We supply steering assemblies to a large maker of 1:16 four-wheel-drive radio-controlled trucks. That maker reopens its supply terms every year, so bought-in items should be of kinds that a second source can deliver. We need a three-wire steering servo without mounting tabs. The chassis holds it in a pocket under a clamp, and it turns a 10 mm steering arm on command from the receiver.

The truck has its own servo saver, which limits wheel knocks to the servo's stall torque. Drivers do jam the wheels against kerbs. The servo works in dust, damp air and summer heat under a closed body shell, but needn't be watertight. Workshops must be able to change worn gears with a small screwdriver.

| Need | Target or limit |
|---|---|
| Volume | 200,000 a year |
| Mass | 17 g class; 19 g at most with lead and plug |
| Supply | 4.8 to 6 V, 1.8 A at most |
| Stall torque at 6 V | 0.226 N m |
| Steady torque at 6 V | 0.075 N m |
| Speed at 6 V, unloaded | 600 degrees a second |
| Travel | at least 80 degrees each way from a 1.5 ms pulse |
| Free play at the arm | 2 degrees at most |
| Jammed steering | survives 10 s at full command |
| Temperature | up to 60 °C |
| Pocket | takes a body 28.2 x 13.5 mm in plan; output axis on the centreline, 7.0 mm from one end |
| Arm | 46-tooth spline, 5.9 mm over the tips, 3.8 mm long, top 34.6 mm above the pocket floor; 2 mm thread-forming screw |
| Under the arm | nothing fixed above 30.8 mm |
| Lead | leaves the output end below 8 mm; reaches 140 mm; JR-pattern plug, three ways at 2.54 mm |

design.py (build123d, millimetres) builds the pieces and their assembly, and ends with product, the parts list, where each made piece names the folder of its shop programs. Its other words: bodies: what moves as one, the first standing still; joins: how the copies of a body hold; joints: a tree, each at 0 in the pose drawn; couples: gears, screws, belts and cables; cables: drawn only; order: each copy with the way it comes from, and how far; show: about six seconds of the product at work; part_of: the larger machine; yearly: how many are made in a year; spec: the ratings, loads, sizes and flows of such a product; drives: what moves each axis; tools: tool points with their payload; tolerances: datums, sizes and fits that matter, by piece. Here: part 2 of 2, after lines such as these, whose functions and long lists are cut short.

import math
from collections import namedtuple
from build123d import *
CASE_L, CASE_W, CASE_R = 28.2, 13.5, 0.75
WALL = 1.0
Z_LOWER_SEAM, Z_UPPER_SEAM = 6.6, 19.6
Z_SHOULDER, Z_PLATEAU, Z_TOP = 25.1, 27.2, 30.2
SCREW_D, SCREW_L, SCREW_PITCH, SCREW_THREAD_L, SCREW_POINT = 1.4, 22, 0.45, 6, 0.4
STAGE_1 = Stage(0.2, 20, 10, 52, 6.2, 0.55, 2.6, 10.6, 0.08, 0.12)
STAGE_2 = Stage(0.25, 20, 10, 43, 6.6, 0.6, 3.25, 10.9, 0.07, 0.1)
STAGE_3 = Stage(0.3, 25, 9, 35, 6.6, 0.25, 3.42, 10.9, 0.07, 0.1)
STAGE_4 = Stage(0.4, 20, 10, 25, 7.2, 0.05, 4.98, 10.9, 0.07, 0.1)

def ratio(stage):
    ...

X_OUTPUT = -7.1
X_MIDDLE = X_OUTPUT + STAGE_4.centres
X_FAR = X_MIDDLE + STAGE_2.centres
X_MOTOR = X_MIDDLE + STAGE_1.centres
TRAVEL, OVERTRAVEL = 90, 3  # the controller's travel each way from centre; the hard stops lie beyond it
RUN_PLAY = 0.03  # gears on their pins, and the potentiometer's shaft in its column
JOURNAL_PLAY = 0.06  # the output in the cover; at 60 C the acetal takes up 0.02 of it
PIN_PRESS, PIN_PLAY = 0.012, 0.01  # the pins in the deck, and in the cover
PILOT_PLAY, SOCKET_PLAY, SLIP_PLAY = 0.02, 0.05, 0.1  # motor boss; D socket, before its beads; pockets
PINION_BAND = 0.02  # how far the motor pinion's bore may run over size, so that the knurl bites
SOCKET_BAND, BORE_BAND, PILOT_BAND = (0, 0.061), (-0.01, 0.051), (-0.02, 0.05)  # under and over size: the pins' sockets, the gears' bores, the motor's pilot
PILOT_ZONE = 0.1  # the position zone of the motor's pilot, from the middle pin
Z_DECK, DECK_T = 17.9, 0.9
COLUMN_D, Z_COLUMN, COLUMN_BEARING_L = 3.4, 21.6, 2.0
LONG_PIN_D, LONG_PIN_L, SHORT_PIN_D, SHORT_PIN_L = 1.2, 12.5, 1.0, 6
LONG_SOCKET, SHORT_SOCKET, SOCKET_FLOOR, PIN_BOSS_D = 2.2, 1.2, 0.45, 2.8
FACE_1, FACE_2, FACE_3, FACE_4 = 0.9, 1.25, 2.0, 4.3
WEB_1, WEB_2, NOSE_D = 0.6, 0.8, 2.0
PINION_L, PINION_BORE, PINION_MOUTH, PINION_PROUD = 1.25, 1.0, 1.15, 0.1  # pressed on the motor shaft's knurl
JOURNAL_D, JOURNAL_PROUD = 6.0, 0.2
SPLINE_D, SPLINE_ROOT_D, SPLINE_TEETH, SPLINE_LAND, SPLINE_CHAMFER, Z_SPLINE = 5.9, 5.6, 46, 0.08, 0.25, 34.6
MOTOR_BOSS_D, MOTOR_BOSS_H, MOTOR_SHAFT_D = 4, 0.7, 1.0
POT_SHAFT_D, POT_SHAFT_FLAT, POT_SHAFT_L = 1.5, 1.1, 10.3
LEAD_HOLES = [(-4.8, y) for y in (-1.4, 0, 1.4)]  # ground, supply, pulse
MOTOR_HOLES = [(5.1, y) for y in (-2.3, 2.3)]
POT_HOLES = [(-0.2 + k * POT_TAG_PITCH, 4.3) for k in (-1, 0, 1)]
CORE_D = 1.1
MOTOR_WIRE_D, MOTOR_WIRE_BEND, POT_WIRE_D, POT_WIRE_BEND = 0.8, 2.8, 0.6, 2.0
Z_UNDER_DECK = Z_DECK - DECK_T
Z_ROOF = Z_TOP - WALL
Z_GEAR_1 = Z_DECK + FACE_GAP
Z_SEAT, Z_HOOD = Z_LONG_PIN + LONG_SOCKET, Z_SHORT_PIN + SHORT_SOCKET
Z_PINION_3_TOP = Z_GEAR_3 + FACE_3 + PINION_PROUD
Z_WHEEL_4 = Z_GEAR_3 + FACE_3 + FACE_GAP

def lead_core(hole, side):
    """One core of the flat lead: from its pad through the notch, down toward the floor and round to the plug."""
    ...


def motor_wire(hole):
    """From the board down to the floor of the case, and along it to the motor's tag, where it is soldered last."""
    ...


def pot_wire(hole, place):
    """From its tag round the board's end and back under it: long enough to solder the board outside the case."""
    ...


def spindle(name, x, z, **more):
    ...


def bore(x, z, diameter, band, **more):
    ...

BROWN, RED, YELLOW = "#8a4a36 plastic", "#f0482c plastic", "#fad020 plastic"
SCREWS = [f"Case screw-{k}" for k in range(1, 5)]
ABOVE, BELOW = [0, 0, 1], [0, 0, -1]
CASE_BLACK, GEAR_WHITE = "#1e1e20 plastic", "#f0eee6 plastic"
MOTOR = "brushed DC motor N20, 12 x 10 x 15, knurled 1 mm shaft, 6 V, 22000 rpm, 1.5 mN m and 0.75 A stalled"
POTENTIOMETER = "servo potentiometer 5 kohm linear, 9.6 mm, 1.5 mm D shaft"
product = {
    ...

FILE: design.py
    "pieces": {
        # The case's filled PBT shrinks little, which holds the gears' centres; hot, polished moulds give it its gloss.
        "Middle case": {"folder": "middle_case", "material": "PBT-GF30", "finish": CASE_BLACK},
        "Gear cover": {"folder": "gear_cover", "material": "PBT-GF30", "finish": CASE_BLACK},
        "Bottom cover": {"folder": "bottom_cover", "material": "PBT-GF30", "finish": CASE_BLACK},
        "Output gear": {"folder": "output_gear", "material": "acetal (POM)", "finish": "#e6cc62 plastic"},
        "Third gear": {"folder": "third_gear", "material": "PA6-GF30", "finish": GEAR_WHITE},
        "Second gear": {"folder": "second_gear", "material": "PA6-GF30", "finish": GEAR_WHITE},
        "First gear": {"folder": "first_gear", "material": "PA6", "finish": GEAR_WHITE},
        "Motor pinion": {"folder": "motor_pinion", "material": "brass C360", "finish": "brass"},
        "Control board": {"folder": "control_board", "material": "FR4", "finish": "green plastic"},
        "Insulating pad": {"folder": "insulating_pad", "material": "foam", "finish": "grey foam"},
        "Long pin": {"bought": "dowel pin 1.2 x 12.5, hardened to 58 HRC and ground", "material": "bearing steel 100Cr6", "finish": "steel", "grams": 0.11},
        "Short pin": {"bought": "dowel pin 1 x 6, hardened to 58 HRC and ground", "material": "bearing steel 100Cr6", "finish": "steel", "grams": 0.04},
        "Case screw": {"bought": "miniature pan-head tapping screw 1.4 x 22, cross recess PH00", "material": "steel", "finish": "zinc steel", "grams": 0.28,
                       "threads": [{"male": True, "d": SCREW_D, "pitch": -SCREW_PITCH, "from": [0, 0, SCREW_THREAD_L - SCREW_L], "to": [0, 0, -SCREW_L]}]},
        "Motor": {"bought": MOTOR, "material": "steel", "finish": "zinc steel", "grams": 3.7},
        "Motor rotor": {"bought": MOTOR, "material": "steel", "finish": "steel", "grams": 1.6},
        "Potentiometer": {"bought": POTENTIOMETER, "material": "PBT-GF30", "finish": "#2f6b3c plastic", "grams": 0.7},
        "Potentiometer shaft": {"bought": POTENTIOMETER, "material": "steel", "finish": "steel", "grams": 0.2},
        "Plug": {"bought": "JR servo plug, 3 ways at 2.54 mm, 3 A, sold crimped on a 160 mm flat lead of 26 AWG", "material": "PA6", "finish": "black plastic", "grams": 2.3},
    },
    "bodies": {
        "case": ["Middle case-1"],
        "output": ["Output gear-1", "Potentiometer shaft-1"],
        "third gear": ["Third gear-1"],
        "second gear": ["Second gear-1"],
        "first gear": ["First gear-1"],
        "rotor": ["Motor rotor-1", "Motor pinion-1"],
    },
    "joins": [
        ["Motor pinion-1", "Motor rotor-1", "press"],
        ["Output gear-1", "Potentiometer shaft-1", "press"],  # a slip fit, keyed by the flat and tight only on its two beads
        ["Motor-1", "Middle case-1", "glue"],  # neutral-curing (alkoxy) silicone adhesive in the pocket; the ribs take the torque
        ["Potentiometer-1", "Middle case-1", "glue"],  # epoxy between its face and the deck; four crush beads clock it by its flats
        ["Long pin-1", "Middle case-1", "press"],
        ["Short pin-1", "Middle case-1", "press"],
        ["Insulating pad-1", "Potentiometer-1", "glue"],  # the pad's own adhesive faces
        ["Insulating pad-1", "Control board-1", "glue"],
    ],
    "joints": [
        spindle("output", X_OUTPUT, Z_TOP, range=[-TRAVEL, TRAVEL]),
        spindle("third gear", X_MIDDLE, Z_WHEEL_4),
        spindle("second gear", X_FAR, Z_HOOD + WEB_2),
        spindle("first gear", X_MIDDLE, Z_SEAT + WEB_1),
        spindle("rotor", X_MOTOR, Z_UNDER_DECK),
    ],
    "couples": [
        {"follows": "third gear", "drive": "output", "ratio": -ratio(STAGE_4), "between": ["Third gear-1", "Output gear-1"]},
        {"follows": "second gear", "drive": "third gear", "ratio": -ratio(STAGE_3), "between": ["Second gear-1", "Third gear-1"]},
        {"follows": "first gear", "drive": "second gear", "ratio": -ratio(STAGE_2), "between": ["First gear-1", "Second gear-1"]},
        {"follows": "rotor", "drive": "first gear", "ratio": -ratio(STAGE_1), "between": ["Motor pinion-1", "First gear-1"]},
    ],
    # At 6 V, less 4% in lead and bridge, greased: 1.5 mN m x 0.96 x 217.4 x 0.75 = 0.235 N m stalled, a third of it steadily; 22000 rpm / 217.4 = 607 degrees a second.
    "drives": [{"joint": "output", "by": ["Motor-1", "Motor rotor-1"], "rated": 0.075, "peak": 0.226, "speed": 600, "brake": False}],
    "tools": [{"on": "Output gear-1", "at": [X_OUTPUT, 0, Z_SPLINE], "payload_kg": 0.75}],
    # Rails: 4.8 to 6 V, 1.8 A at most, from the receiver by the plug and the red and brown cores to J1; 3.3 V, 4 mA, from U2.
    # Command: the yellow core to J1.3, through R1 to the controller U1, which cuts the drive to a quarter after 2 s of stall.
    # Motor, 0.75 A stalled: the 4 A bridge Q1 to Q4, interlocked by Q5 and Q6, to J2, two 0.8 mm wires. Potentiometer: 3.3 V, wiper and ground on J3, three 0.6 mm wires.
    # There is no holding brake and no stop button: switching the receiver off cuts the drive.
    "cables": [
        *[{"d": CORE_D, "finish": colour, "through": lead_core(hole, side)} for hole, side, colour in zip(LEAD_HOLES, (1, 0, -1), (BROWN, RED, YELLOW))],
        *[{"d": MOTOR_WIRE_D, "finish": colour, "through": motor_wire(hole)} for hole, colour in zip(MOTOR_HOLES, (RED, "black plastic"))],
        *[{"d": POT_WIRE_D, "finish": colour, "through": pot_wire(hole, place)} for hole, place, colour in zip(POT_HOLES, (1, 0, -1), (RED, "blue plastic", "black plastic"))],
    ],
    "order": [
        {"put": ["Middle case-1"]},
        {"put": ["Long pin-1", "Short pin-1"], "from": ABOVE, "travel": 12},  # pressed home while an anvil can still back deck and hood
        {"group": "motor", "steps": [{"put": ["Motor-1", "Motor rotor-1"]}, {"put": ["Motor pinion-1"], "from": ABOVE, "travel": 5}]},
        {"put": ["@motor"], "from": BELOW, "travel": 20},
        {"put": ["Potentiometer-1", "Potentiometer shaft-1"], "from": BELOW, "travel": 28},  # its three wires are already on
        {"put": ["First gear-1"], "from": ABOVE, "travel": 14},  # each gear is greased as it goes on
        {"put": ["Second gear-1"], "from": ABOVE, "travel": 12},
        {"put": ["Third gear-1"], "from": ABOVE, "travel": 10},
        {"put": ["Output gear-1"], "from": ABOVE, "travel": 10},
        {"put": ["Gear cover-1"], "from": ABOVE, "travel": 18},  # the lips' beads keep it on when the servo is turned over
        {"put": ["Insulating pad-1"], "from": BELOW, "travel": 12},
        {"put": ["Control board-1"], "from": BELOW, "travel": 10},  # soldered outside the case, then stuck on the pad
        {"put": ["Plug-1"], "from": BELOW, "travel": 10},  # its lead comes with the board, and is laid in the notch
        {"put": ["Bottom cover-1"], "from": BELOW, "travel": 10},
        {"put": SCREWS, "from": BELOW, "travel": 25},
    ],
    "show": [
        {"move": {"output": TRAVEL}, "seconds": 1.2},
        {"move": {"output": -TRAVEL}, "seconds": 2},
        {"move": {"output": TRAVEL / 2}, "seconds": 1.2},
        {"move": {"output": -TRAVEL / 2}, "seconds": 1},
        {"move": {"output": 0}, "seconds": 0.6},
    ],
    # The fine teeth of the first two stages need close centres and little play; the middle pin is the datum of both case halves.
    "tolerances": {
        "Motor pinion": {"features": [{"at": [0, 0, PINION_L / 2], "size": [0, PINION_BAND]}]},
        "First gear": {"features": [bore(0, Z_SEAT + WEB_1 - Z_GEAR_1, LONG_PIN_D + RUN_PLAY, BORE_BAND)]},
        "Second gear": {"features": [bore(0, FACE_2, SHORT_PIN_D + RUN_PLAY, BORE_BAND)]},
        "Middle case": {
            "datums": [[X_MIDDLE, (CASE_W - WALL) / 2, Z_UPPER_SEAM], [X_MIDDLE + (LONG_PIN_D - PIN_PRESS) / 2, 0, Z_SEAT - WALL], [X_OUTPUT + (POT_SHAFT_D + RUN_PLAY) / 2, 0, Z_COLUMN - WALL]],
            "features": [
                bore(X_MIDDLE, Z_SEAT - LONG_SOCKET / 2, LONG_PIN_D - PIN_PRESS, SOCKET_BAND),
                bore(X_FAR, Z_HOOD - SHORT_SOCKET / 2, SHORT_PIN_D - PIN_PRESS, SOCKET_BAND),
                bore(X_MOTOR, Z_DECK - DECK_T / 2, MOTOR_BOSS_D + PILOT_PLAY, PILOT_BAND, position=PILOT_ZONE),
            ],
        },
        "Gear cover": {
            "datums": [[X_MIDDLE, (CASE_W - WALL) / 2, Z_UPPER_SEAM], [X_MIDDLE + (LONG_PIN_D + PIN_PLAY) / 2, 0, Z_ROOF], [X_OUTPUT + (JOURNAL_D + JOURNAL_PLAY) / 2, 0, Z_TOP]],
            "features": [
                bore(X_MIDDLE, Z_ROOF, LONG_PIN_D + PIN_PLAY, SOCKET_BAND),
                bore(X_FAR, Z_PINION_3_TOP + WALL, SHORT_PIN_D + PIN_PLAY, SOCKET_BAND),
            ],
        },
    },
    "spec": {
        "grams": 17,
        "size": [None, None, Z_SPLINE],
        "volts": 6,
        "loads": [{"joint": "output", "newton_metres": 0.226}],
    },
}
